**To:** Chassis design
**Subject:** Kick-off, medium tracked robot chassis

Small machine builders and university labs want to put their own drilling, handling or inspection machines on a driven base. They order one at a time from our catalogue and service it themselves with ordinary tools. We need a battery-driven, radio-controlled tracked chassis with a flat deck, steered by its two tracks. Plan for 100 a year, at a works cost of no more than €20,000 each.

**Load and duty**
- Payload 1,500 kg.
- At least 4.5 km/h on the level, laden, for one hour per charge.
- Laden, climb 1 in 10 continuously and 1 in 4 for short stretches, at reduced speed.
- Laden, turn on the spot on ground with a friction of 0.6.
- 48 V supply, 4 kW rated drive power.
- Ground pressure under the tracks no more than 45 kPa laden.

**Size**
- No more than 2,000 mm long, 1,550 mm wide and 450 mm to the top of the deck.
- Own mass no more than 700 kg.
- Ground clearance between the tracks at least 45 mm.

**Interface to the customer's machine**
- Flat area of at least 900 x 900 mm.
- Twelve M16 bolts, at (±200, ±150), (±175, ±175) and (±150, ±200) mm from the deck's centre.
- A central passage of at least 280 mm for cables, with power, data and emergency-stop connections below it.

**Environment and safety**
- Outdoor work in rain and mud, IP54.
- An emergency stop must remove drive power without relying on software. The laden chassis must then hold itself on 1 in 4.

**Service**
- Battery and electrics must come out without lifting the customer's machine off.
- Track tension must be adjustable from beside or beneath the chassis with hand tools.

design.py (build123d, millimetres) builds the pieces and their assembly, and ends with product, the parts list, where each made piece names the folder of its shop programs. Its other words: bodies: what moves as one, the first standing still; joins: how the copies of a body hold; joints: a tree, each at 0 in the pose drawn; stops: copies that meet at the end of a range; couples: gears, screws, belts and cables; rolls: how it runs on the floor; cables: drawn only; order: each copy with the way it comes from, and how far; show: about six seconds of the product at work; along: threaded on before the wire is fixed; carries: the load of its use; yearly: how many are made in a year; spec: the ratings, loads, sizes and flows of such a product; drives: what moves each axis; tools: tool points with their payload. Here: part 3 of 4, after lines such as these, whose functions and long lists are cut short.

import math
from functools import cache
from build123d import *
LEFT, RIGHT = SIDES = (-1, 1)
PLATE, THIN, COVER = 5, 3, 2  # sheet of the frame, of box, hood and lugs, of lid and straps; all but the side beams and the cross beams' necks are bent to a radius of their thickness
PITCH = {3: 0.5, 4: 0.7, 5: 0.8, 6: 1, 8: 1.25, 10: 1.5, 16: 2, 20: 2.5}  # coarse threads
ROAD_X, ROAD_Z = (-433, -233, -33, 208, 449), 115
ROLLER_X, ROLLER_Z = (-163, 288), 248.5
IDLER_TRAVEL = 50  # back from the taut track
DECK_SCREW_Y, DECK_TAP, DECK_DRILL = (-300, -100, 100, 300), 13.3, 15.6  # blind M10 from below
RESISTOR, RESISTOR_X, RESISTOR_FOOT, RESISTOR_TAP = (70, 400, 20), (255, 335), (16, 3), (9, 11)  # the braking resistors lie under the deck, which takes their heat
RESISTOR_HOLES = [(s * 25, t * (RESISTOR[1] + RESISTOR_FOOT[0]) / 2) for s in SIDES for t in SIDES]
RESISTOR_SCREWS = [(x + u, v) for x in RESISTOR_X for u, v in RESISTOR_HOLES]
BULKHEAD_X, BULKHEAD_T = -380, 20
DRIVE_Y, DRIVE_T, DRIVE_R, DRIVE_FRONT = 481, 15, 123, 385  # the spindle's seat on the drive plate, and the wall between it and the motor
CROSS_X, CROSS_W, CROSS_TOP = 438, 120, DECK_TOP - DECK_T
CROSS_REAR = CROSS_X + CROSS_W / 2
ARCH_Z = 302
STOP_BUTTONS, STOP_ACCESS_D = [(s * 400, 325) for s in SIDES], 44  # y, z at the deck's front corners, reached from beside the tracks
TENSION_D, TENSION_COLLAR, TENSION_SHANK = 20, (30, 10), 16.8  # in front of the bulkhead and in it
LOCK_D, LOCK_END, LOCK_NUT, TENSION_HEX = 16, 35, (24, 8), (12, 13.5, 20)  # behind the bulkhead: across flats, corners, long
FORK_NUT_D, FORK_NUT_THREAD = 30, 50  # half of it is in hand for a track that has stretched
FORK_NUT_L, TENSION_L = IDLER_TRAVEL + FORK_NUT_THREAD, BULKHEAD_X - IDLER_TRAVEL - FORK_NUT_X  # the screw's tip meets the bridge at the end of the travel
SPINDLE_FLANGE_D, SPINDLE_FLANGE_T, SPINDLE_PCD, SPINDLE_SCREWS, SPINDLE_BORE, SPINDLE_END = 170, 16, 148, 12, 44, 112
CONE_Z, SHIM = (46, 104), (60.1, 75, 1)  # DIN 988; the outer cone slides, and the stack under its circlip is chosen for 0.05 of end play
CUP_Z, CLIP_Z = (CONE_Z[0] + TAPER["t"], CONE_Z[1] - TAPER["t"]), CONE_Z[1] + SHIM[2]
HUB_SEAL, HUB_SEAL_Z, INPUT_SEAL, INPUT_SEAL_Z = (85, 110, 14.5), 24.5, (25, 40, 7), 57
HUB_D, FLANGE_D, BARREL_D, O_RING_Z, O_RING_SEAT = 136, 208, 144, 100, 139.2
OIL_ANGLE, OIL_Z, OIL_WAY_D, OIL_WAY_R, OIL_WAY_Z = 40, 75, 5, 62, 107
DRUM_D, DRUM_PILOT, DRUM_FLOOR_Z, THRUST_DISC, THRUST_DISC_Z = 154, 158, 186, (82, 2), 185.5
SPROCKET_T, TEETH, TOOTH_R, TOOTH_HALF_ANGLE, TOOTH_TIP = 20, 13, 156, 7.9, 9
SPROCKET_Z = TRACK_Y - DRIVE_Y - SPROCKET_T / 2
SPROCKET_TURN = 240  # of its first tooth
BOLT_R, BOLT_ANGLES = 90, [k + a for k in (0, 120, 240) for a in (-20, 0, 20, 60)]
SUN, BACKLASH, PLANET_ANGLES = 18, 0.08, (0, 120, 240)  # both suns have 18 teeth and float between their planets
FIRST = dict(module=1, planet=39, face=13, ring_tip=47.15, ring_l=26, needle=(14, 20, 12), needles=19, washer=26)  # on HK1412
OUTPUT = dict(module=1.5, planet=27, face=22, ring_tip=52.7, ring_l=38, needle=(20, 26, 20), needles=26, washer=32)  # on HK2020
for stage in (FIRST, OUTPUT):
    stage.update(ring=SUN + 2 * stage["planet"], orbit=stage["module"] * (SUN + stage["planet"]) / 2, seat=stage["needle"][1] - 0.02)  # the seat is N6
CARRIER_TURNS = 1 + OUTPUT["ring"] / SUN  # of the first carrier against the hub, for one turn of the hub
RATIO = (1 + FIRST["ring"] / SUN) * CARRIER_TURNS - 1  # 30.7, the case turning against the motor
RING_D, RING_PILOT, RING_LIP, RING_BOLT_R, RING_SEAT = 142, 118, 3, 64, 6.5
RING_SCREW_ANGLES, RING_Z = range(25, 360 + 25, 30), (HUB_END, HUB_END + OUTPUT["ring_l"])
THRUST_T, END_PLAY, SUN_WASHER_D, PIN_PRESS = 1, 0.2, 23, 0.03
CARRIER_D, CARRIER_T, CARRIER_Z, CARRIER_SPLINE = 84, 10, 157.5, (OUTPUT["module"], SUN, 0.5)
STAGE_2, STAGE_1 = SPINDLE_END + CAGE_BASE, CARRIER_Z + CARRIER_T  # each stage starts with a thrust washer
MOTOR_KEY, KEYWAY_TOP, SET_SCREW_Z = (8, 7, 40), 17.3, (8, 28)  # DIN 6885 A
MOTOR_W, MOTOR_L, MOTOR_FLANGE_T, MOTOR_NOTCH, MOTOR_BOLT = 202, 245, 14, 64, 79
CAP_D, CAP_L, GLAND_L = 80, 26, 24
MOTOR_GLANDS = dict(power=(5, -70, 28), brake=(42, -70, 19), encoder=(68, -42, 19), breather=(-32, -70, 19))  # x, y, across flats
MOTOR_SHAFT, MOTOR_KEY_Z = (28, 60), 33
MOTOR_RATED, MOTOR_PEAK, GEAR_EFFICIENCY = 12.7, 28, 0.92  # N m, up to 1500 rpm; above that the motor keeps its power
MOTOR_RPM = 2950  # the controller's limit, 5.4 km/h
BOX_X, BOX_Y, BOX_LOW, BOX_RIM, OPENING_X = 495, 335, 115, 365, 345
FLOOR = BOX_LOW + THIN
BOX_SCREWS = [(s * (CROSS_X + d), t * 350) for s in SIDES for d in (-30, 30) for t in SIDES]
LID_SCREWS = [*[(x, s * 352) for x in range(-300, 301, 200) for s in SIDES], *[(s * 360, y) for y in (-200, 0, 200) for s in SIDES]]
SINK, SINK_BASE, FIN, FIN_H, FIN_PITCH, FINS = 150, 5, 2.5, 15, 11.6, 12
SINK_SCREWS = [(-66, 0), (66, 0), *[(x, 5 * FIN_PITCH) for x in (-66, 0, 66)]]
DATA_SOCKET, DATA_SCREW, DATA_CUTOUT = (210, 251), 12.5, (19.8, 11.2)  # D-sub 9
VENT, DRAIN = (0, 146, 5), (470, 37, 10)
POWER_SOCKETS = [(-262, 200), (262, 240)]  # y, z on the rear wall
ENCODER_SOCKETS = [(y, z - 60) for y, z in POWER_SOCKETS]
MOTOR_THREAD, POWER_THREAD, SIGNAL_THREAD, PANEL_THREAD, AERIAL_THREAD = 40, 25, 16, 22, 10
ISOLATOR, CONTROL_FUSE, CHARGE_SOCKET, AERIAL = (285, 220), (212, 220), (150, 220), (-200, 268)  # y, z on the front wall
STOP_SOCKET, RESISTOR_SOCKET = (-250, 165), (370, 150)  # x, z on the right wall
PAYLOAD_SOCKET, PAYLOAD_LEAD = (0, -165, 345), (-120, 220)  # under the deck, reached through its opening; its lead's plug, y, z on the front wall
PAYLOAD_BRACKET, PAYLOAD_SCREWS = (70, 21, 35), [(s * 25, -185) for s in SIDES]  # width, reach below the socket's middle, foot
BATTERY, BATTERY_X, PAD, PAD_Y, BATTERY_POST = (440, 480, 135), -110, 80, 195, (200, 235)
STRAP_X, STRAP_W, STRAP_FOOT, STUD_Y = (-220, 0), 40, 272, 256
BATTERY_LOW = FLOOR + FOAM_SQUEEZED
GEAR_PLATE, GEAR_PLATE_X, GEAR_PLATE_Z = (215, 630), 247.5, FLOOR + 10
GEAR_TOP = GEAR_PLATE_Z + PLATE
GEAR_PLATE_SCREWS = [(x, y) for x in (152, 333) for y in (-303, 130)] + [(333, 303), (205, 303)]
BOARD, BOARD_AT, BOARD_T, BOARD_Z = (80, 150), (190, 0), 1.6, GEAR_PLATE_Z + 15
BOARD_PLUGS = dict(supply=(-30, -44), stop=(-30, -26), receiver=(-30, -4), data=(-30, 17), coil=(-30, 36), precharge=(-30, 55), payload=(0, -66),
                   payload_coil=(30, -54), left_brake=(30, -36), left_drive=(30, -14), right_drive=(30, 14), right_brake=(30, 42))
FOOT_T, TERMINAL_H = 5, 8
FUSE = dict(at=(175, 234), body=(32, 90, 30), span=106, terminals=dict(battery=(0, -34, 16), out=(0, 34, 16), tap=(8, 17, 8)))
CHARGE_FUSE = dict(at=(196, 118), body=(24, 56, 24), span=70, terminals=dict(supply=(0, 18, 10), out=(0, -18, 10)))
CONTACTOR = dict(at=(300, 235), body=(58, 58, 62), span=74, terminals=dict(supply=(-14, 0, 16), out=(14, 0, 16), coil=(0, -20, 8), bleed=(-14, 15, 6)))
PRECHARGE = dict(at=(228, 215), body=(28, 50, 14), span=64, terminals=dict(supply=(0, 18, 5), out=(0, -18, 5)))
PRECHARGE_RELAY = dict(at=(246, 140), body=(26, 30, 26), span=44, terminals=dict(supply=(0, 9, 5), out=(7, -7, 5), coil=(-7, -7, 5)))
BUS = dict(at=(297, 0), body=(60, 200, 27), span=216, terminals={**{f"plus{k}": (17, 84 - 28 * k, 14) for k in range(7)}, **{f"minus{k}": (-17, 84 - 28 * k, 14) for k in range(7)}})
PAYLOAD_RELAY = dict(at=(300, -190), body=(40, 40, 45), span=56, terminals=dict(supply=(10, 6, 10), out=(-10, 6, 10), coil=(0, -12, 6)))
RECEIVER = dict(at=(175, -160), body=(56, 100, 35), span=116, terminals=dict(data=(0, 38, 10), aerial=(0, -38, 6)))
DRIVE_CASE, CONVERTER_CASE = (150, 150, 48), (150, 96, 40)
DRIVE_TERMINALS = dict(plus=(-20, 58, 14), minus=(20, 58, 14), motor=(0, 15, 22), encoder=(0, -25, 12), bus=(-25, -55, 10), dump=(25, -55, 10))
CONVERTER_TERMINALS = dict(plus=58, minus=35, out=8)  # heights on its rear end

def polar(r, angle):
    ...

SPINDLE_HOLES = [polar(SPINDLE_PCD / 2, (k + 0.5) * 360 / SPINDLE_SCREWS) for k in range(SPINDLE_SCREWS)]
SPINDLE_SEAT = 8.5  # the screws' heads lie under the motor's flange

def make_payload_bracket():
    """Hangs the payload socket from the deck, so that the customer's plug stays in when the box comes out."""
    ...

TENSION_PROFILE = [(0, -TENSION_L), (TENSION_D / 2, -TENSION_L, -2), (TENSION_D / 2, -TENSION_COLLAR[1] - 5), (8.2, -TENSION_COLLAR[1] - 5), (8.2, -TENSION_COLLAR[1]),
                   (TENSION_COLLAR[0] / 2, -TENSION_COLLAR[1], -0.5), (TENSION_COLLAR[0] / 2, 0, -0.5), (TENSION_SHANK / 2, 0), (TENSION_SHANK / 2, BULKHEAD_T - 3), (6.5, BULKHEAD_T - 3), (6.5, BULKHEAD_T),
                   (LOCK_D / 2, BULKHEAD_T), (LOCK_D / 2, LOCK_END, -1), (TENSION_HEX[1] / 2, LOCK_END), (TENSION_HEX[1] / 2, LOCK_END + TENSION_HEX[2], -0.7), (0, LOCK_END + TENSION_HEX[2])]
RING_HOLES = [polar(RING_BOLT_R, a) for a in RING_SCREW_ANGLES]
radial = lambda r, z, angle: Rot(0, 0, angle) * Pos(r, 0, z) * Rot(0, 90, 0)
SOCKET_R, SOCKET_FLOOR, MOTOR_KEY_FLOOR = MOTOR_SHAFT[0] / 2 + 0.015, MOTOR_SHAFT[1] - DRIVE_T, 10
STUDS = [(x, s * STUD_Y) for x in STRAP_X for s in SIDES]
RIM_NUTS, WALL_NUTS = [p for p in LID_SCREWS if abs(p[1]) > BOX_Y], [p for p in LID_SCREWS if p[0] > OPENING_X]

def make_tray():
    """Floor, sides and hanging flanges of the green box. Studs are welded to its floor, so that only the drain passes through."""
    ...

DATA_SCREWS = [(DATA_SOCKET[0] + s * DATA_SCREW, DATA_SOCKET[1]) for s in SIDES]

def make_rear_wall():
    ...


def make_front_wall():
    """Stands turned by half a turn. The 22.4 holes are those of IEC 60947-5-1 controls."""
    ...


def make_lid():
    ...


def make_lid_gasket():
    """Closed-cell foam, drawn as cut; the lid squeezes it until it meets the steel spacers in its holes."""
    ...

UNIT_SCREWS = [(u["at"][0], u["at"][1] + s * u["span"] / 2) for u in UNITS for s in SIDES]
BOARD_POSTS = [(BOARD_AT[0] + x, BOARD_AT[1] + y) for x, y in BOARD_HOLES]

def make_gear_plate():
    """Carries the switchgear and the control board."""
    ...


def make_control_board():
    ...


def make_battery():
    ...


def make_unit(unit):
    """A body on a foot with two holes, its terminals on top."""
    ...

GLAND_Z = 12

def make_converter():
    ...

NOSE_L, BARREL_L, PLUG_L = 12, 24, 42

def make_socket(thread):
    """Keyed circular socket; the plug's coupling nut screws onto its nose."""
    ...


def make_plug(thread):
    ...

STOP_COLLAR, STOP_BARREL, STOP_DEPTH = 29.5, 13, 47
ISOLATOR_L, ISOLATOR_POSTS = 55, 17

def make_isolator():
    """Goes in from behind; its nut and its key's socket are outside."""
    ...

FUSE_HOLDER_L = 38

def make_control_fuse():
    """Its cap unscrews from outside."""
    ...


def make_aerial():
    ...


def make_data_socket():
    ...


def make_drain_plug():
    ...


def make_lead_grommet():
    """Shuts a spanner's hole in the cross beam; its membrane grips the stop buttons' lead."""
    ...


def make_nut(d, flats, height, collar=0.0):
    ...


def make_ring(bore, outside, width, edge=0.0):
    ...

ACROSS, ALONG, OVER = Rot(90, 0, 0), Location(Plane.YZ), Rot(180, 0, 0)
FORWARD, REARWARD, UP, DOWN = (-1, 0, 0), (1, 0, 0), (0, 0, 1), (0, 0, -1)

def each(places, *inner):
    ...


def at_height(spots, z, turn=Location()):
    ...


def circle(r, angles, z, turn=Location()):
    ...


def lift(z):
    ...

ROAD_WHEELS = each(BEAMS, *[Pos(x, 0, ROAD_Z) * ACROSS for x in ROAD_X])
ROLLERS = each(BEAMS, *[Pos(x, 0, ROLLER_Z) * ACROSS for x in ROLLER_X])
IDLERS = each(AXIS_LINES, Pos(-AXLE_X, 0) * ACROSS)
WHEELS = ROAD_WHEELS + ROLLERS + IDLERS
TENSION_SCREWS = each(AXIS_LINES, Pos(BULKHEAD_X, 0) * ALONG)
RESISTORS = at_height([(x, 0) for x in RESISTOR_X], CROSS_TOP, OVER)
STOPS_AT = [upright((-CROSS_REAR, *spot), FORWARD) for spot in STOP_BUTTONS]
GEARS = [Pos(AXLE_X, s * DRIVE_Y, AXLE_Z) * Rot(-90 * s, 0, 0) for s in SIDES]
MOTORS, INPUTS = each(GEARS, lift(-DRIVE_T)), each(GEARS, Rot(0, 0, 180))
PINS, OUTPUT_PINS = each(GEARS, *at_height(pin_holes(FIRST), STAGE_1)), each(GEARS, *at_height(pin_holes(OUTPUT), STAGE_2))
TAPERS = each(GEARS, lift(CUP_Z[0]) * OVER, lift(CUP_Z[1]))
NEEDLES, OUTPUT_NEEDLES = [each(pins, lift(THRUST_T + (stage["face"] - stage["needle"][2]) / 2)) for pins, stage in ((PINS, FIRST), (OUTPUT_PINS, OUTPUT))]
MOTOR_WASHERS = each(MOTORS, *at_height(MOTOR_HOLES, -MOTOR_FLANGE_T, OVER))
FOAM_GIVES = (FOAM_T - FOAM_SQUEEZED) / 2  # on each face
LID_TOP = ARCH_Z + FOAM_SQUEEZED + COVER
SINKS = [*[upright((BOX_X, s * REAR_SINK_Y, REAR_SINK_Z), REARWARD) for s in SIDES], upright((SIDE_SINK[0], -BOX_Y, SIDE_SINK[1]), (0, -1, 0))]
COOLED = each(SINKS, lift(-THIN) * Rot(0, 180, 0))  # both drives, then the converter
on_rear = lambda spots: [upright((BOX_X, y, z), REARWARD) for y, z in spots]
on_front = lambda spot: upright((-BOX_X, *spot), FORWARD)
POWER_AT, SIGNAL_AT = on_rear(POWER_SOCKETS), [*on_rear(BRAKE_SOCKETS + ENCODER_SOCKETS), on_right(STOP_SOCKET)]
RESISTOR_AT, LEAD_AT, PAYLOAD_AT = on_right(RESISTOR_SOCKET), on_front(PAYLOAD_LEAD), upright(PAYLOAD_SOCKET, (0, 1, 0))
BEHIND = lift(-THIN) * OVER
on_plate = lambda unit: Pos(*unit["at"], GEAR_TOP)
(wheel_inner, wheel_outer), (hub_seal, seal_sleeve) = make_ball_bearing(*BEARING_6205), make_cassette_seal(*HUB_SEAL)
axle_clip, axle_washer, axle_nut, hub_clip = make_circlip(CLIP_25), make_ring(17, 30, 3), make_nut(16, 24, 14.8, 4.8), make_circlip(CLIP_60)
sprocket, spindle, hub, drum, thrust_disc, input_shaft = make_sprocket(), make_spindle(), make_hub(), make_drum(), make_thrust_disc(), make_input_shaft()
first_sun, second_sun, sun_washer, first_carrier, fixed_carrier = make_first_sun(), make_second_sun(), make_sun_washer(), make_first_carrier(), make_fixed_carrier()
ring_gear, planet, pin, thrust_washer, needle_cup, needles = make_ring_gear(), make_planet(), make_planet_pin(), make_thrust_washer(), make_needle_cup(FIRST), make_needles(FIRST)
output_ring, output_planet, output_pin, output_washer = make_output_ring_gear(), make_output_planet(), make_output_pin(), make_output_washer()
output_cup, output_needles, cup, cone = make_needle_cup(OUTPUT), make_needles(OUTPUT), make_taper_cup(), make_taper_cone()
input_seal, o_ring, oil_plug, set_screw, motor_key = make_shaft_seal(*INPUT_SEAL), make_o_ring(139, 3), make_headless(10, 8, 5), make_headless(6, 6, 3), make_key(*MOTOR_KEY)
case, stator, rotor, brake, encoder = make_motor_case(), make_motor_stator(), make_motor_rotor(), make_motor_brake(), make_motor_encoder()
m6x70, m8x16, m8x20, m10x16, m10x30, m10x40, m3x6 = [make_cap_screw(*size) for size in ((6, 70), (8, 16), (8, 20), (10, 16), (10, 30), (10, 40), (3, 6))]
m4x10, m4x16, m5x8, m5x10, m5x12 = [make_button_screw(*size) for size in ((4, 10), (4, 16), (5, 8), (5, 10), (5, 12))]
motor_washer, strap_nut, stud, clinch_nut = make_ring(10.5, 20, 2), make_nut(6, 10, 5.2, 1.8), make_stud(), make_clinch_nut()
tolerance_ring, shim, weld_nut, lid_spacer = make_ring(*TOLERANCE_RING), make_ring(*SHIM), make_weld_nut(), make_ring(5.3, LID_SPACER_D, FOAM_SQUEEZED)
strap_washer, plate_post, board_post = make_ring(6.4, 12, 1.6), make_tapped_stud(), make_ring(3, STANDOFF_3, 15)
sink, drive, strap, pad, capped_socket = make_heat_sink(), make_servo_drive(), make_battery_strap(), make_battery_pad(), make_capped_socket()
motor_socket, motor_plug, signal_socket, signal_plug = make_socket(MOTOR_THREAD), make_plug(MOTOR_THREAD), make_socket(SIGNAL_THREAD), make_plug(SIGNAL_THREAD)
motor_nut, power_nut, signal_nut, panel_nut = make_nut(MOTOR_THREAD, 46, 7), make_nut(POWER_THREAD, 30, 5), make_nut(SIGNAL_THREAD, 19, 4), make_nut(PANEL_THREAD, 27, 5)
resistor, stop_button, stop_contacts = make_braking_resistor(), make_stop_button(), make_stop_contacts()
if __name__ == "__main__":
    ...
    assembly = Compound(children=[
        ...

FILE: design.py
        *[p * m8x20 for p in each(GEARS, *at_height(SPINDLE_HOLES, SPINDLE_SEAT - DRIVE_T, OVER))],  # Spindle screw
        *[p * hub for p in GEARS],  # Hub
        *[p * cup for p in TAPERS],  # Hub bearing cup
        *[p * cone for p in TAPERS],  # Hub bearing cone
        *[p * shim for p in each(GEARS, lift(CONE_Z[1]))],  # Bearing shim
        *[p * hub_clip for p in each(GEARS, lift(CLIP_Z))],  # Hub circlip
        *[p * hub_seal for p in each(GEARS, lift(HUB_SEAL_Z))],  # Hub seal
        *[p * seal_sleeve for p in each(GEARS, lift(HUB_SEAL_Z))],  # Hub seal sleeve
        *[p * oil_plug for p in each(GEARS, radial(FLANGE_D / 2, OIL_Z, OIL_ANGLE))],  # Oil plug
        *[p * fixed_carrier for p in GEARS],  # Fixed carrier
        *[p * output_pin for p in OUTPUT_PINS],  # Output pin
        *[p * output_planet for p in each(OUTPUT_PINS, lift(THRUST_T))],  # Output planet
        *[p * output_washer for p in each(OUTPUT_PINS, lift(0), lift(THRUST_T + OUTPUT["face"]))],  # Output washer
        *[p * output_cup for p in OUTPUT_NEEDLES],  # Output needle cup
        *[p * output_needles for p in OUTPUT_NEEDLES],  # Output needle cage
        *[p * sun_washer for p in each(GEARS, lift(STAGE_2))],  # Sun washer
        *[p * second_sun for p in each(GEARS, lift(STAGE_2 + THRUST_T))],  # Second sun
        *[p * first_carrier for p in each(GEARS, lift(CARRIER_Z))],  # First carrier
        *[p * pin for p in PINS],  # Planet pin
        *[p * planet for p in each(PINS, lift(THRUST_T))],  # Planet
        *[p * thrust_washer for p in each(PINS, lift(0), lift(THRUST_T + FIRST["face"]))],  # Thrust washer
        *[p * needle_cup for p in NEEDLES],  # Needle cup
        *[p * needles for p in NEEDLES],  # Needle cage
        *[p * first_sun for p in INPUTS],  # First sun
        *[p * input_shaft for p in INPUTS],  # Input shaft
        *[p * set_screw for p in each(INPUTS, *[radial(MOTOR_SHAFT[0] / 2 + 6, z, 180) for z in SET_SCREW_Z])],  # Set screw
        *[p * input_seal for p in each(GEARS, lift(INPUT_SEAL_Z))],  # Input seal
        *[p * output_ring for p in each(GEARS, lift(RING_Z[0]))],  # Output ring gear
        *[p * ring_gear for p in each(GEARS, lift(RING_Z[1]))],  # Ring gear
        *[p * m6x70 for p in each(GEARS, *at_height(RING_HOLES, RING_Z[1] + FIRST["ring_l"] - RING_SEAT))],  # Ring screw
        *[p * thrust_disc for p in each(GEARS, lift(THRUST_DISC_Z))],  # Thrust disc
        *[p * o_ring for p in each(GEARS, lift(O_RING_Z))],  # Drum O-ring
        *[p * drum for p in GEARS],  # Drum
        *[p * lift(SPROCKET_Z) * Rot(0, 0, -s * SPROCKET_TURN) * sprocket for p, s in zip(GEARS, SIDES)],  # Sprocket
        *[p * m10x40 for p in each(GEARS, *circle(BOLT_R, BOLT_ANGLES, SPROCKET_Z + SPROCKET_T))],  # Sprocket screw

        *[p * case for p in MOTORS],  # Motor case
        *[p * stator for p in MOTORS],  # Motor stator
        *[p * rotor for p in each(INPUTS, lift(-DRIVE_T))],  # Motor rotor
        *[p * brake for p in MOTORS],  # Motor brake
        *[p * encoder for p in MOTORS],  # Motor encoder
        *[p * motor_key for p in each(INPUTS, Pos(MOTOR_KEY_FLOOR, 0, MOTOR_KEY_Z - DRIVE_T) * Rot(0, 90, 0))],  # Motor key
        *[p * motor_washer for p in MOTOR_WASHERS],  # Motor washer
        *[p * m10x30 for p in each(MOTOR_WASHERS, lift(2))],  # Motor screw

        Location() * make_tray(),  # Tray-1
        Location() * make_rear_wall(),  # Rear wall-1
        Rot(0, 0, 180) * make_front_wall(),  # Front wall-1
        *[p * m8x16 for p in at_height(BOX_SCREWS, ARCH_Z - THIN, OVER)],  # Box screw
        *[p * clinch_nut for p in at_height(LID_SCREWS, ARCH_Z - THIN, OVER)],  # Clinch nut
        lift(ARCH_Z - FOAM_GIVES) * make_lid_gasket(),  # Lid gasket-1
        *[p * lid_spacer for p in at_height(LID_SCREWS, ARCH_Z)],  # Lid spacer
        lift(LID_TOP - COVER) * make_lid(),  # Lid-1
        *[p * m5x12 for p in at_height(LID_SCREWS, LID_TOP)],  # Lid screw
        Pos(*DRAIN[:2], BOX_LOW) * make_drain_plug(),  # Drain plug-1
        on_rear([VENT[:2]])[0] * BEHIND * make_ring(0, 19, 0.4),  # Vent membrane-1
        *[p * sink for p in SINKS],  # Heat sink
        *[p * m4x16 for p in each(SINKS, *at_height(SINK_SCREWS, SINK_BASE))],  # Sink screw
        *[p * drive for p in COOLED[:2]],  # Servo drive
        COOLED[2] * make_converter(),  # Converter-1
        *[Pos(x, s * PAD_Y, FLOOR - FOAM_GIVES) * pad for x in STRAP_X for s in SIDES],  # Battery pad
        Pos(BATTERY_X, 0, BATTERY_LOW) * make_battery(),  # Battery-1
        *[Pos(x, 0, FLOOR) * strap for x in STRAP_X],  # Battery strap
        *[p * stud for p in at_height(STUDS, FLOOR)],  # Strap stud
        *[p * strap_washer for p in at_height(STUDS, FLOOR + COVER)],  # Strap washer
        *[p * strap_nut for p in at_height(STUDS, FLOOR + COVER + 1.6)],  # Strap nut
        *[p * plate_post for p in at_height(GEAR_PLATE_SCREWS, FLOOR)],  # Plate standoff

        lift(GEAR_PLATE_Z) * make_gear_plate(),  # Gear plate-1
        *[p * m5x10 for p in at_height(GEAR_PLATE_SCREWS, GEAR_TOP)],  # Plate screw
        on_plate(FUSE) * make_unit(FUSE),  # Fuse-1
        on_plate(CHARGE_FUSE) * make_unit(CHARGE_FUSE),  # Charge fuse-1
        on_plate(CONTACTOR) * make_unit(CONTACTOR),  # Contactor-1
        on_plate(PRECHARGE) * make_unit(PRECHARGE),  # Precharge resistor-1
        on_plate(PRECHARGE_RELAY) * make_unit(PRECHARGE_RELAY),  # Precharge relay-1
        on_plate(BUS) * make_unit(BUS),  # Busbar block-1
        on_plate(PAYLOAD_RELAY) * make_unit(PAYLOAD_RELAY),  # Payload relay-1
        on_plate(RECEIVER) * make_unit(RECEIVER),  # Receiver-1
        *[p * m4x10 for p in at_height(UNIT_SCREWS, GEAR_TOP + FOOT_T)],  # Unit screw
        *[p * board_post for p in at_height(BOARD_POSTS, GEAR_PLATE_Z)],  # Board standoff
        Pos(*BOARD_AT, BOARD_Z) * make_control_board(),  # Control board-1
        *[p * m3x6 for p in at_height(BOARD_POSTS, BOARD_Z + BOARD_T)],  # Board screw
        *[p * motor_socket for p in POWER_AT],  # Motor socket
        *[p * motor_plug for p in POWER_AT],  # Motor plug
        *[p * motor_nut for p in each(POWER_AT, BEHIND)],  # Motor socket nut
        *[p * resistor for p in RESISTORS],  # Braking resistor
        *[p * m5x10 for p in each(RESISTORS, *at_height(RESISTOR_HOLES, RESISTOR_FOOT[1]))],  # Resistor screw
        Location() * make_payload_bracket(),  # Payload bracket-1
        *[p * m5x10 for p in at_height(PAYLOAD_SCREWS, CROSS_TOP - THIN, OVER)],  # Bracket screw
        RESISTOR_AT * make_socket(POWER_THREAD),  # Resistor socket-1
        RESISTOR_AT * make_plug(POWER_THREAD),  # Resistor plug-1
        *[p * signal_socket for p in SIGNAL_AT],  # Signal socket
        *[p * signal_plug for p in SIGNAL_AT],  # Signal plug
        *[p * signal_nut for p in each(SIGNAL_AT, BEHIND)],  # Signal socket nut
        on_front(CHARGE_SOCKET) * capped_socket,  # Charge socket-1
        PAYLOAD_AT * capped_socket,  # Payload socket-1
        LEAD_AT * make_socket(POWER_THREAD),  # Payload lead socket-1
        LEAD_AT * make_plug(POWER_THREAD),  # Payload lead plug-1
        *[p * power_nut for p in each([RESISTOR_AT, on_front(CHARGE_SOCKET), PAYLOAD_AT, LEAD_AT], BEHIND)],  # Power socket nut
        on_rear([DATA_SOCKET])[0] * make_data_socket(),  # Data socket-1
        *[p * m3x6 for p in each(on_rear(DATA_SCREWS), lift(1))],  # Data screw
        *[p * stop_button for p in STOPS_AT],  # Stop button
        *[p * stop_contacts for p in STOPS_AT],  # Stop contacts
        Pos(CROSS_W - CROSS_REAR - PLATE, *STOP_BUTTONS[1]) * ALONG * make_lead_grommet(),  # Lead grommet-1
        on_front(CONTROL_FUSE) * make_control_fuse(),  # Control fuse-1
        on_front(ISOLATOR) * make_isolator(),  # Isolator-1
        *[p * panel_nut for p in (on_front(CONTROL_FUSE) * BEHIND, on_front(ISOLATOR), *each(STOPS_AT, lift(-PLATE) * OVER))],  # Panel nut
        on_front(AERIAL) * make_aerial(),  # Aerial-1
        on_front(AERIAL) * BEHIND * make_nut(AERIAL_THREAD, 13, 3),  # Aerial nut-1
    ])


# ======================================================================== Pieces
BLACK, GREEN, RED, ZINC = "#2b2b2c paint", "#6fbf2e paint", "#c1272d paint", "zinc steel"
S235, S355, DC01, IRON, GEAR_STEEL = "mild steel S235", "structural steel S355", "steel DC01", "ductile iron", "case-hardening steel 16MnCr5"


def made(name, material, finish, *threads):
    return {name: {"folder": name.lower().replace(" ", "_"), "material": material, "finish": finish, **({"threads": list(threads)} if threads else {})}}


def sold(name, what, finish=None, material=None, grams=None, threads=(), **more):
    given = dict(bought=what, finish=finish, material=material, grams=grams, threads=list(threads), **more)
    return {name: {key: value for key, value in given.items() if value}}


def thread(male, d, pitch, start, end, at=(0, 0)):
    return {"male": male, "d": d, "pitch": pitch, "from": [*at, start], "to": [*at, end]}


def barrel(d, nose=False):
    return [thread(True, d, 1.5 if d > 10 else 1, 0, -BARREL_L), *[thread(True, d, 1.5, 3, 3 + NOSE_L)] * nose]


MOTOR = "DC servo motor 48 V 2 kW, 1500 rpm, at constant power to 3000, 28 N m peak, IP65, with 24 V holding brake of 35 N m and 2500-line encoder"
STOP = "compact emergency stop button 22 mm, 40 mm head, twist release, 1 NC of 10 A in a sealed block, IP65"
CASSETTE = "cassette seal 85 x 110 x 14.5 for mud, nbr, with its own running sleeve"
SINK_TAPS = [thread(False, 4, 0.7, 0, 10, spot) for spot in SINK_SCREWS]
PIECES = {name: entry for piece in [
    *[made(name, S355, BLACK) for name in ("Left side beam", "Right side beam", "Lower rail", "Upper rail", "Rail bar", "Bulkhead", "Beam end", "Lifting lug", "Drive rib")],
    *[made(name, S355, BLACK) for name in ("Front web", "Cross web", "Rear web", "Fork leg", "Fork bridge")],
    made("Fork nut", S355, BLACK, thread(False, TENSION_D, PITCH[TENSION_D], FORK_NUT_L - FORK_NUT_THREAD, FORK_NUT_L)),
    made("Tension screw", "steel C45", ZINC, thread(True, TENSION_D, PITCH[TENSION_D], -TENSION_L, TENSION_PROFILE[2][1]), thread(True, LOCK_D, PITCH[LOCK_D], BULKHEAD_T, LOCK_END)),
    *[made(name, S355, BLACK) for name in ("Deck", "Left drive plate", "Right drive plate")],
    *[made(name, S235, BLACK) for name in ("Roller bracket", "Top strap", "Arch strap", "Hood", "Drip plate", "Payload bracket")],
    *[made(name, DC01, GREEN) for name in ("Tray", "Rear wall", "Front wall", "Lid")],
    made("Lid gasket", "foam", "black foam"), made("Battery pad", "foam", "black foam"), made("Battery strap", S235, ZINC), made("Gear plate", S235, ZINC),
    made("Heat sink", "aluminium 6063-T6", "anodised aluminium"), made("Control board", "FR4", "green"),
    made("Road wheel", "PA6", "#f1eee9 plastic"), made("Carrier roller", IRON, BLACK), made("Idler", IRON, BLACK),
    *[made(name, "steel C45", "black zinc steel") for name in ("Axle", "Idler axle")], made("Spacer tube", S235, ZINC),
    made("Sprocket", "wear steel 450 HB", BLACK), made("Spindle", IRON, BLACK), made("Hub", IRON, RED), made("Drum", IRON, RED),
    *[made(name, "alloy steel 42CrMo4", "steel") for name in ("Ring gear", "Output ring gear", "First carrier", "Fixed carrier")],
    *[made(name, "phosphor bronze", "bronze") for name in ("Thrust washer", "Output washer", "Sun washer", "Thrust disc")],
    *[made(name, GEAR_STEEL, "steel") for name in ("Planet", "Output planet", "First sun", "Second sun", "Planet pin", "Output pin", "Input shaft")],

    sold("Track", "endless rubber track 200 x 72 x 52 with steel cords and forged cores", "#262627 rubber", "rubber", 40000),
    sold("Motor case", MOTOR, "#2b2b2c paint", "aluminium", 8500), sold("Motor stator", MOTOR, "copper", "steel", 8500), sold("Motor rotor", MOTOR, "steel", "steel", 6500),
    sold("Motor brake", MOTOR, "zinc steel", "steel", 3200), sold("Motor encoder", MOTOR, "black plastic", "PC", 100),
    *[sold(f"Wheel bearing {ring} ring", "BEARING 6205") for ring in ("inner", "outer")],
    *[sold(f"Hub bearing {part}", "taper roller bearing 30212, 60 x 110 x 23.75", "ground steel", "bearing steel 100Cr6", grams) for part, grams in (("cup", 290), ("cone", 590))],
    *[sold(f"Needle {part}", "drawn cup needle bearing HK1412, 14 x 20 x 12", "bright steel", "bearing steel 100Cr6", grams) for part, grams in (("cup", 5.8), ("cage", 4.7))],
    *[sold(f"Output needle {part}", "drawn cup needle bearing HK2020, 20 x 26 x 20", "bright steel", "bearing steel 100Cr6", grams) for part, grams in (("cup", 13.2), ("cage", 10.8))],
    sold("Hub seal", CASSETTE, "black rubber", "rubber", 120), sold("Hub seal sleeve", CASSETTE, "steel", "steel", 80),
    sold("Input seal", "rotary shaft seal 25 x 40 x 7, type A, nbr", "black rubber", "rubber", 12),
    sold("Tolerance ring", "tolerance ring AN 52 x 15, corrugated stainless strip", "steel", "stainless spring steel 301", 8), sold("Bearing shim", "shim ring 60 x 75 x 1, steel, DIN 988", "steel", "steel", 12),
    sold("Drum O-ring", "ORING 139x3"), sold("Oil plug", "taper screw plug DIN906 M10x1, steel, hexagon socket 5", ZINC, "steel", 4, [thread(True, 10, 1, 0, -8)]),
    sold("Axle circlip", "shaft circlip DIN 471 25 x 1.2, groove 23.9 x 1.3", "blackened spring steel", "spring steel", 1.8),
    sold("Hub circlip", "shaft circlip DIN 471 60 x 2, groove 57 x 2.15", "blackened spring steel", "spring steel", 13),
    sold("Motor key", "parallel key DIN6885 A 8 x 7 x 40, steel C45", "steel", "steel C45", 17),
    *[sold(name, size, ZINC) for name, size in {
        "Deck screw": "ISO4762 M10x16", "Hood screw": "ISO7380 M5x8", "Axle washer": "ISO7089 M16", "Axle nut": "ISO7040 M16", "Lock nut washer": "ISO7089 M16", "Lock nut": "ISO4035 M16",
        "Spindle screw": "ISO4762 M8x20", "Sprocket screw": "ISO4762 M10x40", "Resistor screw": "ISO7380 M5x10", "Bracket screw": "ISO7380 M5x10",
        "Motor screw": "ISO4762 M10x30", "Motor washer": "ISO7089 M10", "Clinch nut": "CLINCH M5", "Lid screw": "ISO7380 M5x12", "Plate screw": "ISO7380 M5x10", "Sink screw": "ISO7380 M4x16",
        "Unit screw": "ISO7380 M4x10", "Board screw": "ISO4762 M3x6", "Data screw": "ISO4762 M3x6", "Strap washer": "ISO7089 M6", "Strap nut": "ISO7040 M6",
        "Board standoff": "STANDOFF M3x15"}.items()],
    sold("Weld nut", "square weld nut DIN928 M8, steel", "steel", "steel", 7, [thread(False, 8, 1.25, 0, 6.4)]), sold("Lid spacer", "round spacer M5 x 5, bore 5.3, outside 10, steel", ZINC, "steel", 2),
    sold("Strap stud", "weld stud ISO13918 PT M6 x 12, steel", "steel", "steel", 3, [thread(True, 6, 1, 1.5, 12)]),
    sold("Plate standoff", "tapped weld stud ISO13918 IT M5, 7.1 x 10, steel", "steel", "steel", 2, [thread(False, 5, 0.8, 2.5, 10)]),
    *[sold(name, size, "blackened steel") for name, size in {"Box screw": "ISO4762 M8x16", "Ring screw": "ISO4762 M6x70", "Set screw": "ISO4026 M6x6"}.items()],

    sold("Battery", "LiFePO4 battery pack 48 V 100 Ah, 200 A continuous, 300 A for 30 s, with BMS protection and thermistor", "#26446e paint", "steel", 44000),
    sold("Servo drive", "DC servo drive 48 V, 60 A rated, 120 A peak, CANopen, with brake chopper, 24 V logic supply and safe torque off", "black anodised aluminium", "aluminium", 1300, SINK_TAPS),
    sold("Converter", "DC-DC converter 48 V to 24 V 6 A", "anodised aluminium", "aluminium", 650, SINK_TAPS),
    sold("Fuse", "ANL fuse 200 A 80 V in its holder", "black plastic", "PA6-GF30 V0", 160), sold("Contactor", "DC contactor 250 A 80 V, coil 24 V 0.3 A, with auxiliary contact", "black plastic", "PA6-GF30 V0", 430),
    sold("Charge fuse", "MIDI fuse 40 A 58 V in its holder", "black plastic", "PA6-GF30 V0", 45),
    sold("Control fuse", "cartridge fuse 10 x 38, 8 A 80 V, in a panel holder with a 22 mm neck, IP67", "black plastic", "PA6-GF30 V0", 40, barrel(PANEL_THREAD)),
    sold("Precharge relay", "DC relay 10 A 80 V, coil 24 V 0.05 A, with mounting foot", "black plastic", "PA6-GF30 V0", 40),
    sold("Payload relay", "DC contactor 50 A 80 V, coil 24 V 0.15 A", "black plastic", "PA6-GF30 V0", 130),
    sold("Precharge resistor", "aluminium-housed resistor 56 ohm 50 W", "gold anodised aluminium", "aluminium", 45),
    sold("Braking resistor", "flat aluminium-housed braking resistor 1.5 ohm, 1000 W on a heat sink, IP65, with thermal cut-out", "black anodised aluminium", "aluminium", 1200),
    sold("Busbar block", "two-pole busbar block 250 A, seven ways a pole, covered, with MIDI fuses of 125, 125 and 40 A", "grey plastic", "PA6-GF30 V0", 620),
    sold("Receiver", "industrial radio control receiver 2.4 GHz, 24 V, CANopen, with a fail-safe stop relay of 6 A", "black plastic", "ABS", 220),
    sold("Aerial", "bulkhead stub aerial 2.4 GHz, IP67 with its O-ring", "black rubber", "ABS", 15, barrel(AERIAL_THREAD)),
    sold("Stop button", STOP, "red plastic", "PA6", 28, [thread(True, PANEL_THREAD, 1.5, 0, -STOP_BARREL)]), sold("Stop contacts", STOP, "grey plastic", "PA6", 17),
    sold("Isolator", "battery isolator switch 250 A 48 V, 22 mm neck, IP67 with its panel gasket", "red plastic", "PA6-GF30 V0", 260, [thread(True, PANEL_THREAD, 1.5, -THIN, 18)]),
    sold("Motor socket", "keyed circular panel socket M40, 4 poles, 125 A, IP67", "black plastic", "PA6-GF30 V0", 130, barrel(MOTOR_THREAD, True)),
    sold("Resistor socket", "keyed circular panel socket M25, 4 poles, 70 A, IP67", "black plastic", "PA6-GF30 V0", 60, barrel(POWER_THREAD, True)),
    sold("Signal socket", "keyed circular panel socket M16, 8 poles, 5 A, IP67", "black plastic", "PA6-GF30 V0", 18, barrel(SIGNAL_THREAD, True)),
    *[sold(name, f"keyed circular cable plug M{d}, {poles}, IP67", "black plastic", "PA6-GF30 V0", grams, [thread(False, d, 1.5, 4, 3 + NOSE_L)])
      for name, d, poles, grams in (("Motor plug", MOTOR_THREAD, "4 poles, 125 A", 150), ("Resistor plug", POWER_THREAD, "4 poles, 70 A", 70), ("Payload lead plug", POWER_THREAD, "2 poles of 40 A, 3 for CAN and 2 for the stop loop", 70), ("Signal plug", SIGNAL_THREAD, "8 poles, 5 A", 22))],
    sold("Charge socket", "capped panel socket M25, 2 poles, 40 A, IP67", "black plastic", "PA6-GF30 V0", 45, barrel(POWER_THREAD)),
    sold("Payload socket", "panel socket M25 with a plain cap and its lead moulded in, 2 poles of 40 A, 3 for CAN and 2 for the stop loop, IP67 front and back", "#6fbf2e plastic", "PA6-GF30 V0", 45, barrel(POWER_THREAD)),
    sold("Payload lead socket", "keyed circular panel socket M25, 2 poles of 40 A, 3 for CAN and 2 for the stop loop, IP67", "black plastic", "PA6-GF30 V0", 60, barrel(POWER_THREAD, True)),
    sold("Vent membrane", "self-adhesive breather patch on a polyester carrier, 19 across, IP67", "white plastic", "PET", 0.2),
    sold("Lead grommet", "membrane grommet for a 44 mm hole, 5 mm panel, for a cable of 5 mm", "black rubber", "rubber", 9),
    sold("Data socket", "D-sub 9 panel socket, sealed", "blackened steel", "steel", 10), sold("Drain plug", "blind rubber grommet for a 10 mm hole, 3 mm panel", "#6fbf2e rubber", "rubber", 2),
    *[sold(name, f"panel nut M{d}x{pitch}", "nickel brass", "brass", grams, [thread(False, d, pitch, 0, height)]) for name, d, pitch, height, grams in (
        ("Motor socket nut", MOTOR_THREAD, 1.5, 7, 32), ("Power socket nut", POWER_THREAD, 1.5, 5, 12), ("Signal socket nut", SIGNAL_THREAD, 1.5, 4, 4),
        ("Panel nut", PANEL_THREAD, 1.5, 5, 10), ("Aerial nut", AERIAL_THREAD, 1, 3, 2))],
] for name, entry in piece.items()}


# ======================================================================== Bodies, joins, joints and the order of assembly
# Screws without a lock nut are set with medium thread locker, which also seals the threads that pass through the box. Drives, converter, heat sinks and braking resistors are bedded on sealing heat paste.
SIDE_BEAMS = ["Left side beam-1", "Right side beam-1"]
BODIES, JOINS, JOINTS, COUPLES, STOPS, DRIVES = {"frame": SIDE_BEAMS[:1]}, [], [], [], [], []


def copies(name, count, batch=0):
    """The names of a piece's copies, taken in batches of count."""
    return [f"{name}-{batch * count + k + 1}" for k in range(count)]


def put(names, way=None, travel=0, **how):
    return {"put": [names] if isinstance(names, str) else names, **({"from": list(way), "travel": travel} if way else {}), **how}


def group(name, *steps):
    return {"group": name, "steps": list(steps)}


def join(kind, piece, *others):
    JOINS.extend([piece, other, kind] for other in others)


def hinge(name, on, moves, place, **more):
    BODIES[name] = moves
    JOINTS.append({"name": name, "type": "hinge", "on": on, "moves": name, "at": list(place.position), "axis": [0, 1, 0], **more})


def weld_side_beam(k):
    side, beam = SIDES[k], SIDE_BEAMS[k]
    uppers, lowers, brackets, lugs, ribs = copies("Upper rail", 2, k), copies("Lower rail", 2, k), copies("Roller bracket", 4, k), copies("Lifting lug", 2, k), copies("Drive rib", 2, k)
    bars, bulkhead, end, plate = copies("Rail bar", 2, k), f"Bulkhead-{k + 1}", f"Beam end-{k + 1}", f"{('Left', 'Right')[k]} drive plate-1"
    join("weld", beam, *bars, *uppers, *lowers, *brackets, *lugs, *ribs, bulkhead, end)  # MIG fillets; the tabs are plug-welded
    for bar, rail in zip(bars, uppers):
        join("weld", bar, rail)
    for rib in ribs:
        join("weld", rib, plate, end)  # in the frame's jig, with one mandrel through the bores of both drive plates
    return group(beam.lower(), put(beam), put(bars, DOWN, 130),
                 *[put(rail, path=[[0, -wall * 2 * PLATE, 0], [0, 0, -130]]) for pair in (uppers, lowers) for rail, wall in zip(pair, SIDES)],
                 put(bulkhead, DOWN, 130), put(end, REARWARD, 20), put(brackets, UP, 30), put(ribs, (0, -side, 0), 60), put(plate, (0, -side, 0), 20))


def weld_cross_beam(k):
    """Stays open on top until it stands on the side beams, so that webs and arch strap are welded to them from inside too. Each foot is welded all round, before the lugs cover its corners."""
    webs, straps = (["Front web-1", "Cross web-1"], ["Cross web-2", "Rear web-1"])[k], [f"Top strap-{k + 1}", f"Arch strap-{k + 1}"]
    for web in webs:
        join("weld", web, *straps, *SIDE_BEAMS)
    for strap in straps:
        join("weld", strap, *SIDE_BEAMS)
    join("weld", straps[1], *copies("Weld nut", 4, k))
    return group(f"cross beam-{k + 1}", put(webs[0]), put(straps[1], REARWARD, 20), put(copies("Weld nut", 4, k), UP, 20), put(webs[1], REARWARD, 20))


def build_wheel(n, name, wheel, axle, on):
    """The nth free wheel with its bearings and axle; gives its group and the copies that stand still in it."""
    inners, outers, clips, tube = copies("Wheel bearing inner ring", 2, n), copies("Wheel bearing outer ring", 2, n), copies("Axle circlip", 2, n), f"Spacer tube-{n + 1}"
    rings, ways = copies("Tolerance ring", 2, n) * (n < len(ROAD_WHEELS)), [(0, s, 0) for s in SIDES]
    hinge(name, on, [wheel, *rings, *outers], WHEELS[n])
    join("press", wheel, *(rings or outers))
    for ring, outer in zip(rings, outers):
        join("press", ring, outer)
    join("snap", axle, *clips)  # spread with pliers and let into their grooves
    left, right = ways
    return group(name, put(wheel), *[put(ring, way, 40) for ring, way in zip(rings, ways)], put([inners[0], outers[0]], left, 40), put(tube, right, 100), put([inners[1], outers[1]], right, 40), put(axle, right, 160),
                 put(clips[0], left, 60), put(clips[1], right, 60)), [axle, tube, *inners, *clips]


def axle_nuts(n):
    return [put(name, (0, s, 0), 40) for piece in ("Axle washer", "Axle nut") for name, s in zip(copies(piece, 2, n), SIDES)]


def fit_running_gear(k):
    side, sprocket, track = ("left", "right")[k], f"Sprocket-{k + 1}", f"Track-{k + 1}"
    screw, nut, bridge, legs, idler = f"Tension screw-{k + 1}", f"Lock nut-{k + 1}", f"Fork bridge-{k + 1}", copies("Fork leg", 2, k), f"Idler-{k + 1}"
    sleeve, washer, n, turns = f"Fork nut-{k + 1}", f"Lock nut washer-{k + 1}", len(ROAD_WHEELS + ROLLERS) + k, IDLER_TRAVEL / PITCH[TENSION_D] * 360
    at = list(TENSION_SCREWS[k].position)
    JOINTS.append({"name": f"{side} tension screw", "type": "hinge", "on": "frame", "moves": f"{side} tension screw", "at": at, "axis": list(FORWARD), "range": [0, turns],
                   "holds_by": [nut, washer], "after": {f"{side} lock nut": 180}})
    JOINTS.append({"name": f"{side} lock nut", "type": "screw", "on": f"{side} tension screw", "moves": f"{side} lock nut", "at": at, "axis": list(REARWARD), "pitch": PITCH[LOCK_D],
                   "range": [0, (LOCK_END + TENSION_HEX[2] - BULKHEAD_T) / PITCH[LOCK_D] * 360], "comes_out": True})
    JOINTS.append({"name": f"{side} idler slide", "type": "slide", "on": "frame", "moves": f"{side} fork", "at": list(IDLERS[k].position), "axis": list(REARWARD), "range": [0, IDLER_TRAVEL]})
    COUPLES.append({"follows": f"{side} idler slide", "drive": f"{side} tension screw", "ratio": IDLER_TRAVEL / turns, "between": [sleeve, screw]})
    STOPS.append({"joint": f"{side} lock nut", "at": 0, "between": [nut, washer]})
    STOPS.extend({"joint": f"{side} tension screw", "at": at, "between": pair} for at, pair in ((0, [idler, track]), (turns, [bridge, screw])))
    wheel, fixed = build_wheel(n, f"{side} idler", idler, f"Idler axle-{k + 1}", f"{side} fork")
    BODIES[f"{side} tension screw"], BODIES[f"{side} lock nut"] = [screw], [nut]
    BODIES[f"{side} fork"] = [bridge, sleeve, *legs, *fixed, *copies("Axle washer", 2, n), *copies("Axle nut", 2, n)]
    COUPLES.append({"follows": f"{side} idler", "drive": f"{side} sprocket", "between": [idler, sprocket], "belt": track})
    join("weld", bridge, sleeve, *legs)
    steps = [wheel, group(f"{side} fork", put(bridge), put(legs[0], (0, -1, 0), 20), put(legs[1], (0, 1, 0), 20), put(sleeve, REARWARD, 20), put(screw, REARWARD, 60),
                          put(f"@{side} idler", FORWARD, 160), *axle_nuts(n)),
             put(f"@{side} fork", FORWARD, 450), *[put(piece, path=[[50, 0, 0], [0, 0, -120]]) for piece in (washer, nut)]]
    for piece, xs, first, way in (("Road wheel", ROAD_X, 0, DOWN), ("Carrier roller", ROLLER_X, len(ROAD_WHEELS), UP)):
        for i, copy in enumerate(copies(piece, len(xs), k)):
            n, name = first + k * len(xs) + i, f"{side} {piece.lower()} {i + 1}"
            steps += [build_wheel(n, name, copy, f"Axle-{n + 1}", "frame")[0], put(f"@{name}", way, 110), *axle_nuts(n)]
            COUPLES.append({"follows": name, "drive": f"{side} sprocket", "between": [copy, sprocket], "belt": track})
    return steps


def planet_stage(k, stage, names, places, on):
    """The three planets of a stage, each a group with its needle bearing. Gives for each its name, gear, pin, washers and needle cage."""
    side, found = ("left", "right")[k], []
    planets, pins, cups, cages = [copies(name, 3, k) for name in names[:4]]
    for i in range(3):
        name, turns = f"{side} {names[0].lower()} {i + 1}", stage["ring"] / stage["planet"] * (CARRIER_TURNS if stage is FIRST else 1)
        hinge(name, on, [planets[i], cups[i]], places[3 * k + i] * lift(stage["face"] / 2))
        COUPLES.append({"follows": name, "drive": f"{side} sprocket", "ratio": turns, "between": [planets[i], f"{names[5]}-{k + 1}"], **({"planet": True} if stage is FIRST else {})})
        join("press", planets[i], cups[i])
        found.append(dict(name=name, turns=turns, gear=planets[i], pin=pins[i], cage=cages[i], washers=copies(names[4], 2, 3 * k + i),
                          group=group(name, put(planets[i]), put([cups[i], cages[i]], (0, SIDES[k], 0), 30))))
    return found


def fit_drive(k):
    side, out, inward = ("left", "right")[k], (0, SIDES[k], 0), (0, -SIDES[k], 0)
    one = lambda name: f"{name}-{k + 1}"
    outward = lambda angle: [round(v, 4) for v in (GEARS[k] * Pos(polar(1, angle))).position - GEARS[k].position]
    hub_cups, cones, set_screws = [copies(name, 2, k) for name in ("Hub bearing cup", "Hub bearing cone", "Set screw")]
    inner_bearing, outer_bearing = map(list, zip(hub_cups, cones))
    ring_screws, sprocket_screws = copies("Ring screw", len(RING_HOLES), k), copies("Sprocket screw", len(BOLT_ANGLES), k)
    motor = [one(f"Motor {part}") for part in ("case", "stator", "rotor", "brake", "encoder")]
    sprocket, rotor, carrier = f"{side} sprocket", f"{side} rotor", f"{side} first carrier"

    hinge(sprocket, "frame", [*map(one, ("Sprocket", "Hub", "Drum", "Thrust disc", "Ring gear", "Output ring gear", "Hub seal", "Oil plug", "Drum O-ring")), *hub_cups, *ring_screws, *sprocket_screws],
          GEARS[k] * lift(SPROCKET_Z))
    hinge(rotor, "frame", [*map(one, ("Motor rotor", "Motor key", "Input shaft", "First sun")), *set_screws], MOTORS[k] * lift(-MOTOR_FLANGE_T))
    hinge(carrier, "frame", [one("First carrier"), one("Second sun")], GEARS[k] * lift(CARRIER_Z))
    slow = planet_stage(k, OUTPUT, ("Output planet", "Output pin", "Output needle cup", "Output needle cage", "Output washer", "Output ring gear"), OUTPUT_PINS, "frame")
    fast = planet_stage(k, FIRST, ("Planet", "Planet pin", "Needle cup", "Needle cage", "Thrust washer", "Ring gear"), PINS, carrier)
    BODIES[carrier] += [copy for p in fast for copy in (p["pin"], p["cage"], *p["washers"])]
    COUPLES.append({"follows": carrier, "drive": slow[0]["name"], "ratio": -OUTPUT["planet"] / SUN, "between": [one("Second sun"), slow[0]["gear"]]})
    COUPLES.append({"follows": rotor, "drive": fast[0]["name"], "ratio": -RATIO / fast[0]["turns"], "between": [one("First sun"), fast[0]["gear"]], "planet": True})
    DRIVES.append({"joint": sprocket, "by": [one("Motor stator"), one("Motor rotor")], "rated": round(MOTOR_RATED * RATIO * GEAR_EFFICIENCY), "peak": round(MOTOR_PEAK * RATIO * GEAR_EFFICIENCY),
                   "speed": round(MOTOR_RPM * 6 / RATIO), "brake": True})
    join("press", one("Hub"), *hub_cups, one("Hub seal"))
    join("press", one("Spindle"), one("Input seal"), one("Hub seal sleeve"), one("Fixed carrier"))
    join("snap", one("Spindle"), one("Hub circlip"))
    join("press", one("Fixed carrier"), *[p["pin"] for p in slow])
    join("press", one("First carrier"), *[p["pin"] for p in fast])
    join("glue", one("Drum"), one("Thrust disc"))  # with oil-proof retaining compound

    return [
        *[p["group"] for p in slow + fast],
        group(f"{side} hub", put(one("Hub")), put(inner_bearing, inward, 60), put([one("Hub seal"), one("Hub seal sleeve")], inward, 30), put(outer_bearing, out, 50),
              put(one("Drum O-ring"), out, 40)),
        group(f"{side} fixed carrier", put(one("Fixed carrier")),
              *[put(piece, outward(angle), 45) for p, angle in zip(slow, PLANET_ANGLES) for piece in (p["washers"][0], f"@{p['name']}", p["washers"][1])], put([p["pin"] for p in slow], inward, 90)),
        group(carrier, put(one("First carrier")), put([p["washers"][0] for p in fast], out, 10), put([f"@{p['name']}" for p in fast], out, 20), put([p["washers"][1] for p in fast], out, 10),
              put([p["pin"] for p in fast], out, 40)),
        group(f"{side} drum", put(one("Drum")), put(one("Thrust disc"), inward, 110)),
        group(f"{side} hub gear", put(one("Spindle")), put(one("Input seal"), inward, 80), put(f"@{side} hub", out, 110), put(one("Bearing shim"), out, 30), put(one("Hub circlip"), out, 30),
              put(f"@{side} fixed carrier", out, 60), put(one("Sun washer"), out, 40), put(one("Second sun"), out, 40), put(one("Output ring gear"), out, 60), put(f"@{carrier}", out, 20),
              put(one("Ring gear"), out, 40), put(ring_screws, out, 90), put(one("First sun"), out, 140), put(f"@{side} drum", out, 110), put(one("Sprocket"), out, 110), put(sprocket_screws, out, 130)),
        put(f"@{side} hub gear", out, 240), put(copies("Spindle screw", SPINDLE_SCREWS, k), inward, 40),
        group(f"{side} motor", put(motor), put(one("Motor key"), FORWARD, 10), put(one("Input shaft"), out, 60), put(set_screws, REARWARD, 15)), put(f"@{side} motor", inward, 100),
        put(copies("Motor washer", 4, k), inward, 300), put(copies("Motor screw", 4, k), inward, 320),
        put(one("Oil plug"), outward(OIL_ANGLE), 20),  # the oil goes in once the input shaft closes its seal
        put(one("Track"), in_place="wound"),  # endless as bought: hooked over the sprocket and levered over the retracted idler
    ]


def build_box():
    nuts, studs, posts, board_posts = copies("Clinch nut", len(LID_SCREWS)), copies("Strap stud", 4), copies("Plate standoff", len(GEAR_PLATE_SCREWS)), copies("Board standoff", 4)
    join("weld", "Tray-1", "Rear wall-1", "Front wall-1")  # tight seams; weld that stays undrawn fills the grooves beside the rim's bends and is ground flush under the gasket
    for stud in studs + posts:
        join("weld", stud, "Tray-1")  # by capacitor discharge, over its whole foot
    join("press", "Gear plate-1", *board_posts)
    join("snap", "Tray-1", "Drain plug-1")
    join("glue", "Tray-1", *copies("Battery pad", 4))  # self-adhesive
    join("glue", "Rear wall-1", "Vent membrane-1")
    rim_nuts, front_nuts, rear_nuts = nuts[:len(RIM_NUTS)], nuts[len(RIM_NUTS)::2], nuts[len(RIM_NUTS) + 1::2]
    for sheet, its_nuts in (("Tray-1", rim_nuts), ("Front wall-1", front_nuts), ("Rear wall-1", rear_nuts)):
        join("press", sheet, *its_nuts)
    out_of_box = lambda x, z=0: [[x, 0, z], [0, 0, 200]]
    units = [f"{name}-1" for name in ("Fuse", "Charge fuse", "Contactor", "Precharge resistor", "Precharge relay", "Busbar block", "Payload relay", "Receiver")]
    return [
        group("gear plate", put("Gear plate-1"), put(board_posts, DOWN, 20), put(units, UP, 20), put(copies("Unit screw", len(UNIT_SCREWS)), UP, 80), put("Control board-1", UP, 20), put(copies("Board screw", 4), UP, 20)),
        group("rear wall", put("Rear wall-1"), put(rear_nuts, DOWN, 200)), group("front wall", put("Front wall-1"), put(front_nuts, DOWN, 200)),
        group("box", put("Tray-1"), put(rim_nuts, DOWN, 200), put(studs + posts, UP, 200), put("@rear wall", REARWARD, 160), put("@front wall", FORWARD, 160),
              put("Drain plug-1", DOWN, 15), put("Vent membrane-1", path=out_of_box(-170)),
              put([*copies("Motor socket", 2), *copies("Signal socket", 4), "Data socket-1"], REARWARD, 30), put([*copies("Motor socket nut", 2), *copies("Signal socket nut", 4)], path=out_of_box(-170)),
              put(["Signal socket-5", "Resistor socket-1"], (0, 1, 0), 60), put(["Signal socket nut-5", "Power socket nut-1"], path=[[0, -40, 0], *out_of_box(-60)]),
              put(copies("Data screw", 2), REARWARD, 15), put(["Charge socket-1", "Payload lead socket-1", "Control fuse-1", "Aerial-1"], FORWARD, 45),
              put(["Power socket nut-2", "Power socket nut-4", "Panel nut-1", "Aerial nut-1"], path=out_of_box(170)),
              put("Isolator-1", path=out_of_box(190)), put("Panel nut-2", FORWARD, 40),
              put(copies("Servo drive", 2), path=out_of_box(-160, 8)), put(copies("Heat sink", 2), REARWARD, 20), put(copies("Sink screw", 10), REARWARD, 40),
              put("@gear plate", path=out_of_box(-30, 20)), put(copies("Plate screw", len(posts)), UP, 200),
              put("Converter-1", path=[[0, 20, 0], [0, 0, 130]]), put("Heat sink-3", (0, -1, 0), 40), put(copies("Sink screw", 5, 2), (0, -1, 0), 50),
              put(copies("Battery pad", 4), UP, 200), put("Battery-1", UP, 200), put(copies("Battery strap", 2), UP, 200), put(copies("Strap washer", 4), UP, 200), put(copies("Strap nut", 4), UP, 200),
              put("Lid gasket-1", UP, 10), put(copies("Lid spacer", len(nuts)), UP, 20), put("Lid-1", UP, 40), put(copies("Lid screw", len(nuts)), UP, 20)),
        put("@box", path=[[0, 0, -20], [-1100, 0, 0]]),  # rolled in between the tracks on a pallet truck, and out again to reach battery, main fuses or board
        put(copies("Box screw", len(BOX_SCREWS)), DOWN, 200), put([*copies("Motor plug", 2), *copies("Signal plug", 4)], REARWARD, 20), put(["Signal plug-5", "Resistor plug-1"], (0, 1, 0), 20), put("Payload lead plug-1", FORWARD, 20),
    ]


join("snap", "Cross web-1", "Lead grommet-1")
ORDER = [
    weld_side_beam(0), weld_side_beam(1), weld_cross_beam(0), weld_cross_beam(1), put("@cross beam-1"), put([f"@{beam.lower()}" for beam in SIDE_BEAMS], DOWN, 100), put("@cross beam-2", UP, 100),
    put(copies("Top strap", 2), UP, 180), *[put(copies("Lifting lug", 2, k), (0, side, 0), 20) for k, side in enumerate(SIDES)],
    *fit_running_gear(0), *fit_running_gear(1), *fit_drive(0), *fit_drive(1),
    *[put([f"Stop button-{k}", f"Stop contacts-{k}"], FORWARD, 60) for k in (1, 2)], put(copies("Panel nut", 2, 1), REARWARD, 130), put("Lead grommet-1", REARWARD, 15),
    group("deck", put("Deck-1"), put(copies("Braking resistor", 2), DOWN, 20), put(copies("Resistor screw", len(RESISTOR_SCREWS)), DOWN, 30),
          put("Payload bracket-1", DOWN, 20), put(copies("Bracket screw", len(PAYLOAD_SCREWS)), DOWN, 30), put("Payload socket-1", (0, 1, 0), 40), put("Power socket nut-3", (0, -1, 0), 40)),
    put("@deck", UP, 40), put(copies("Deck screw", 2 * len(DECK_SCREW_Y)), DOWN, 110), *build_box(),
    put("Drip plate-1", REARWARD, 20), put(copies("Hood screw", 11)[7:], REARWARD, 20), put("Hood-1", REARWARD, 340), put(copies("Hood screw", 7), REARWARD, 20),
]


# ======================================================================== Cables
# Leads to and from the board carry all their cores in one sheath. The ties that hold them in bundles stay undrawn
def cable(d, colour, *corners):
    """A cable laid in straight runs through the corners, each bent at 3.3 diameters."""
    points = [Vector(c) for c in corners]
    ways = [(b - a).normalized() for a, b in zip(points, points[1:])]
    through = [(points[0], ways[0])]
    for corner, before, after in zip(points[1:], ways, ways[1:]):
        reach = 3.3 * d * math.tan(math.radians(before.get_angle(after)) / 2)
        through += [(corner - before * reach, before), (corner + after * reach, after)]
    through.append((points[-1], ways[-1]))
    return {"d": d, "finish": f"{colour} rubber", "through": [["frame", [round(v, 2) for v in p], [round(v, 4) for v in way]] for p, way in through]}


def rise(spot, z):
    """From an upright terminal up to the height z."""
    return spot, (*spot[:2], z)


def drop(spot, z):
    return rise(spot, z)[::-1]


def lead(spot, x):
    """From a terminal that points along x to that x."""
    return spot, (x, *spot[1:])


def enter(spot, x):
    return lead(spot, x)[::-1]


def post(unit, name):
    x, y, _ = unit["terminals"][name]
    return unit["at"][0] + x, unit["at"][1] + y, GEAR_TOP + unit["body"][2] + TERMINAL_H


def plug(name):
    return BOARD_AT[0] + BOARD_PLUGS[name][0], BOARD_AT[1] + BOARD_PLUGS[name][1], BOARD_Z + BOARD_T


def point_on(place, *local):
    return tuple((place * Pos(*local)).position)


drive_post = lambda k, name: point_on(COOLED[k], *DRIVE_TERMINALS[name][:2], DRIVE_CASE[2] + TERMINAL_H)

converter_post = lambda name: point_on(COOLED[2], -CONVERTER_CASE[0] / 2 - TERMINAL_H, CONVERTER_TERMINALS[name], CONVERTER_CASE[2] / 2)
battery_post = lambda s: (BATTERY_X + BATTERY[0] / 2 + TERMINAL_H, s * BATTERY_POST[0], BATTERY_POST[1])
isolator_post = lambda s: point_on(on_front(ISOLATOR), -s * ISOLATOR_POSTS, 0, -ISOLATOR_L - TERMINAL_H)
inside = lambda place, x=0: point_on(place, x, 0, -BARREL_L)


def motor_cables(k):
    s, side = SIDES[k], ("left", "right")[k]
    power, brake, encoder = POWER_AT[k], SIGNAL_AT[k], SIGNAL_AT[2 + k]
    z, low, gland_end = POWER_SOCKETS[k][1], ENCODER_SOCKETS[k][1], point_on(RESISTORS[k], 0, -RESISTOR[1] / 2 - RESISTOR_FOOT[0], GLAND_Z)
    gland = lambda name, y: [(end[0], s * y, end[2]) for end in [point_on(MOTORS[k], *MOTOR_GLANDS[name][:2], 0)]] + [point_on(MOTORS[k], *MOTOR_GLANDS[name][:2], -MOTOR_L - GLAND_L)]
    return [
        cable(14, "black", *lead(drive_post(k, "motor"), 385), *enter(inside(power), 385)),
        cable(6, "grey", *lead(drive_post(k, "encoder"), 405), *enter(inside(encoder), 405)),
        cable(8, "white", *lead(drive_post(k, "dump"), RESISTOR_SOCKET[0] + 5 * s), point_on(RESISTOR_AT, -5 * s, 0, -BARREL_L)),
        cable(8, "black", gland_end, (gland_end[0], 415, gland_end[2]), (RESISTOR_SOCKET[0] + 4.5 * s - 20, 415, 260), (RESISTOR_SOCKET[0] + 4.5 * s, 415, RESISTOR_SOCKET[1]), point_on(RESISTOR_AT, -4.5 * s, 0, PLUG_L)),
        cable(5, "grey", *rise(plug(f"{side}_drive"), 190), (365, s * 14, 190), *enter(drive_post(k, "bus"), 400)),
        cable(5, "black", *rise(plug(f"{side}_brake"), 288), (400, s * 302, 288), *enter(inside(brake), 435)),
        cable(14, "black", *lead(point_on(power, 0, 0, PLUG_L), 586), (586, s * 150, z), *gland("power", 150)),
        cable(5, "black", *lead(point_on(brake, 0, 0, PLUG_L), 562), (562, s * 302, z - 35), (562, s * 172, z - 35), (gland("brake", 172)[0][0], s * 172, z - 35), *gland("brake", 172)),
        cable(6, "black", *lead(point_on(encoder, 0, 0, PLUG_L), 562), (562, s * 172, low), (715, s * 172, low), *gland("encoder", 150)),
    ]


PAYLOAD_CORES = [(*lead(inside(LEAD_AT, x), -430), (-380, PAYLOAD_LEAD[0] - x, 268)) for x in (0, -7, 7)]  # from the front wall up over the battery
stop_pole = lambda k, x=0: point_on(STOPS_AT[k], 0, x, -STOP_DEPTH)
fuse_tag = lambda x: point_on(on_front(CONTROL_FUSE), x, 0, -FUSE_HOLDER_L)
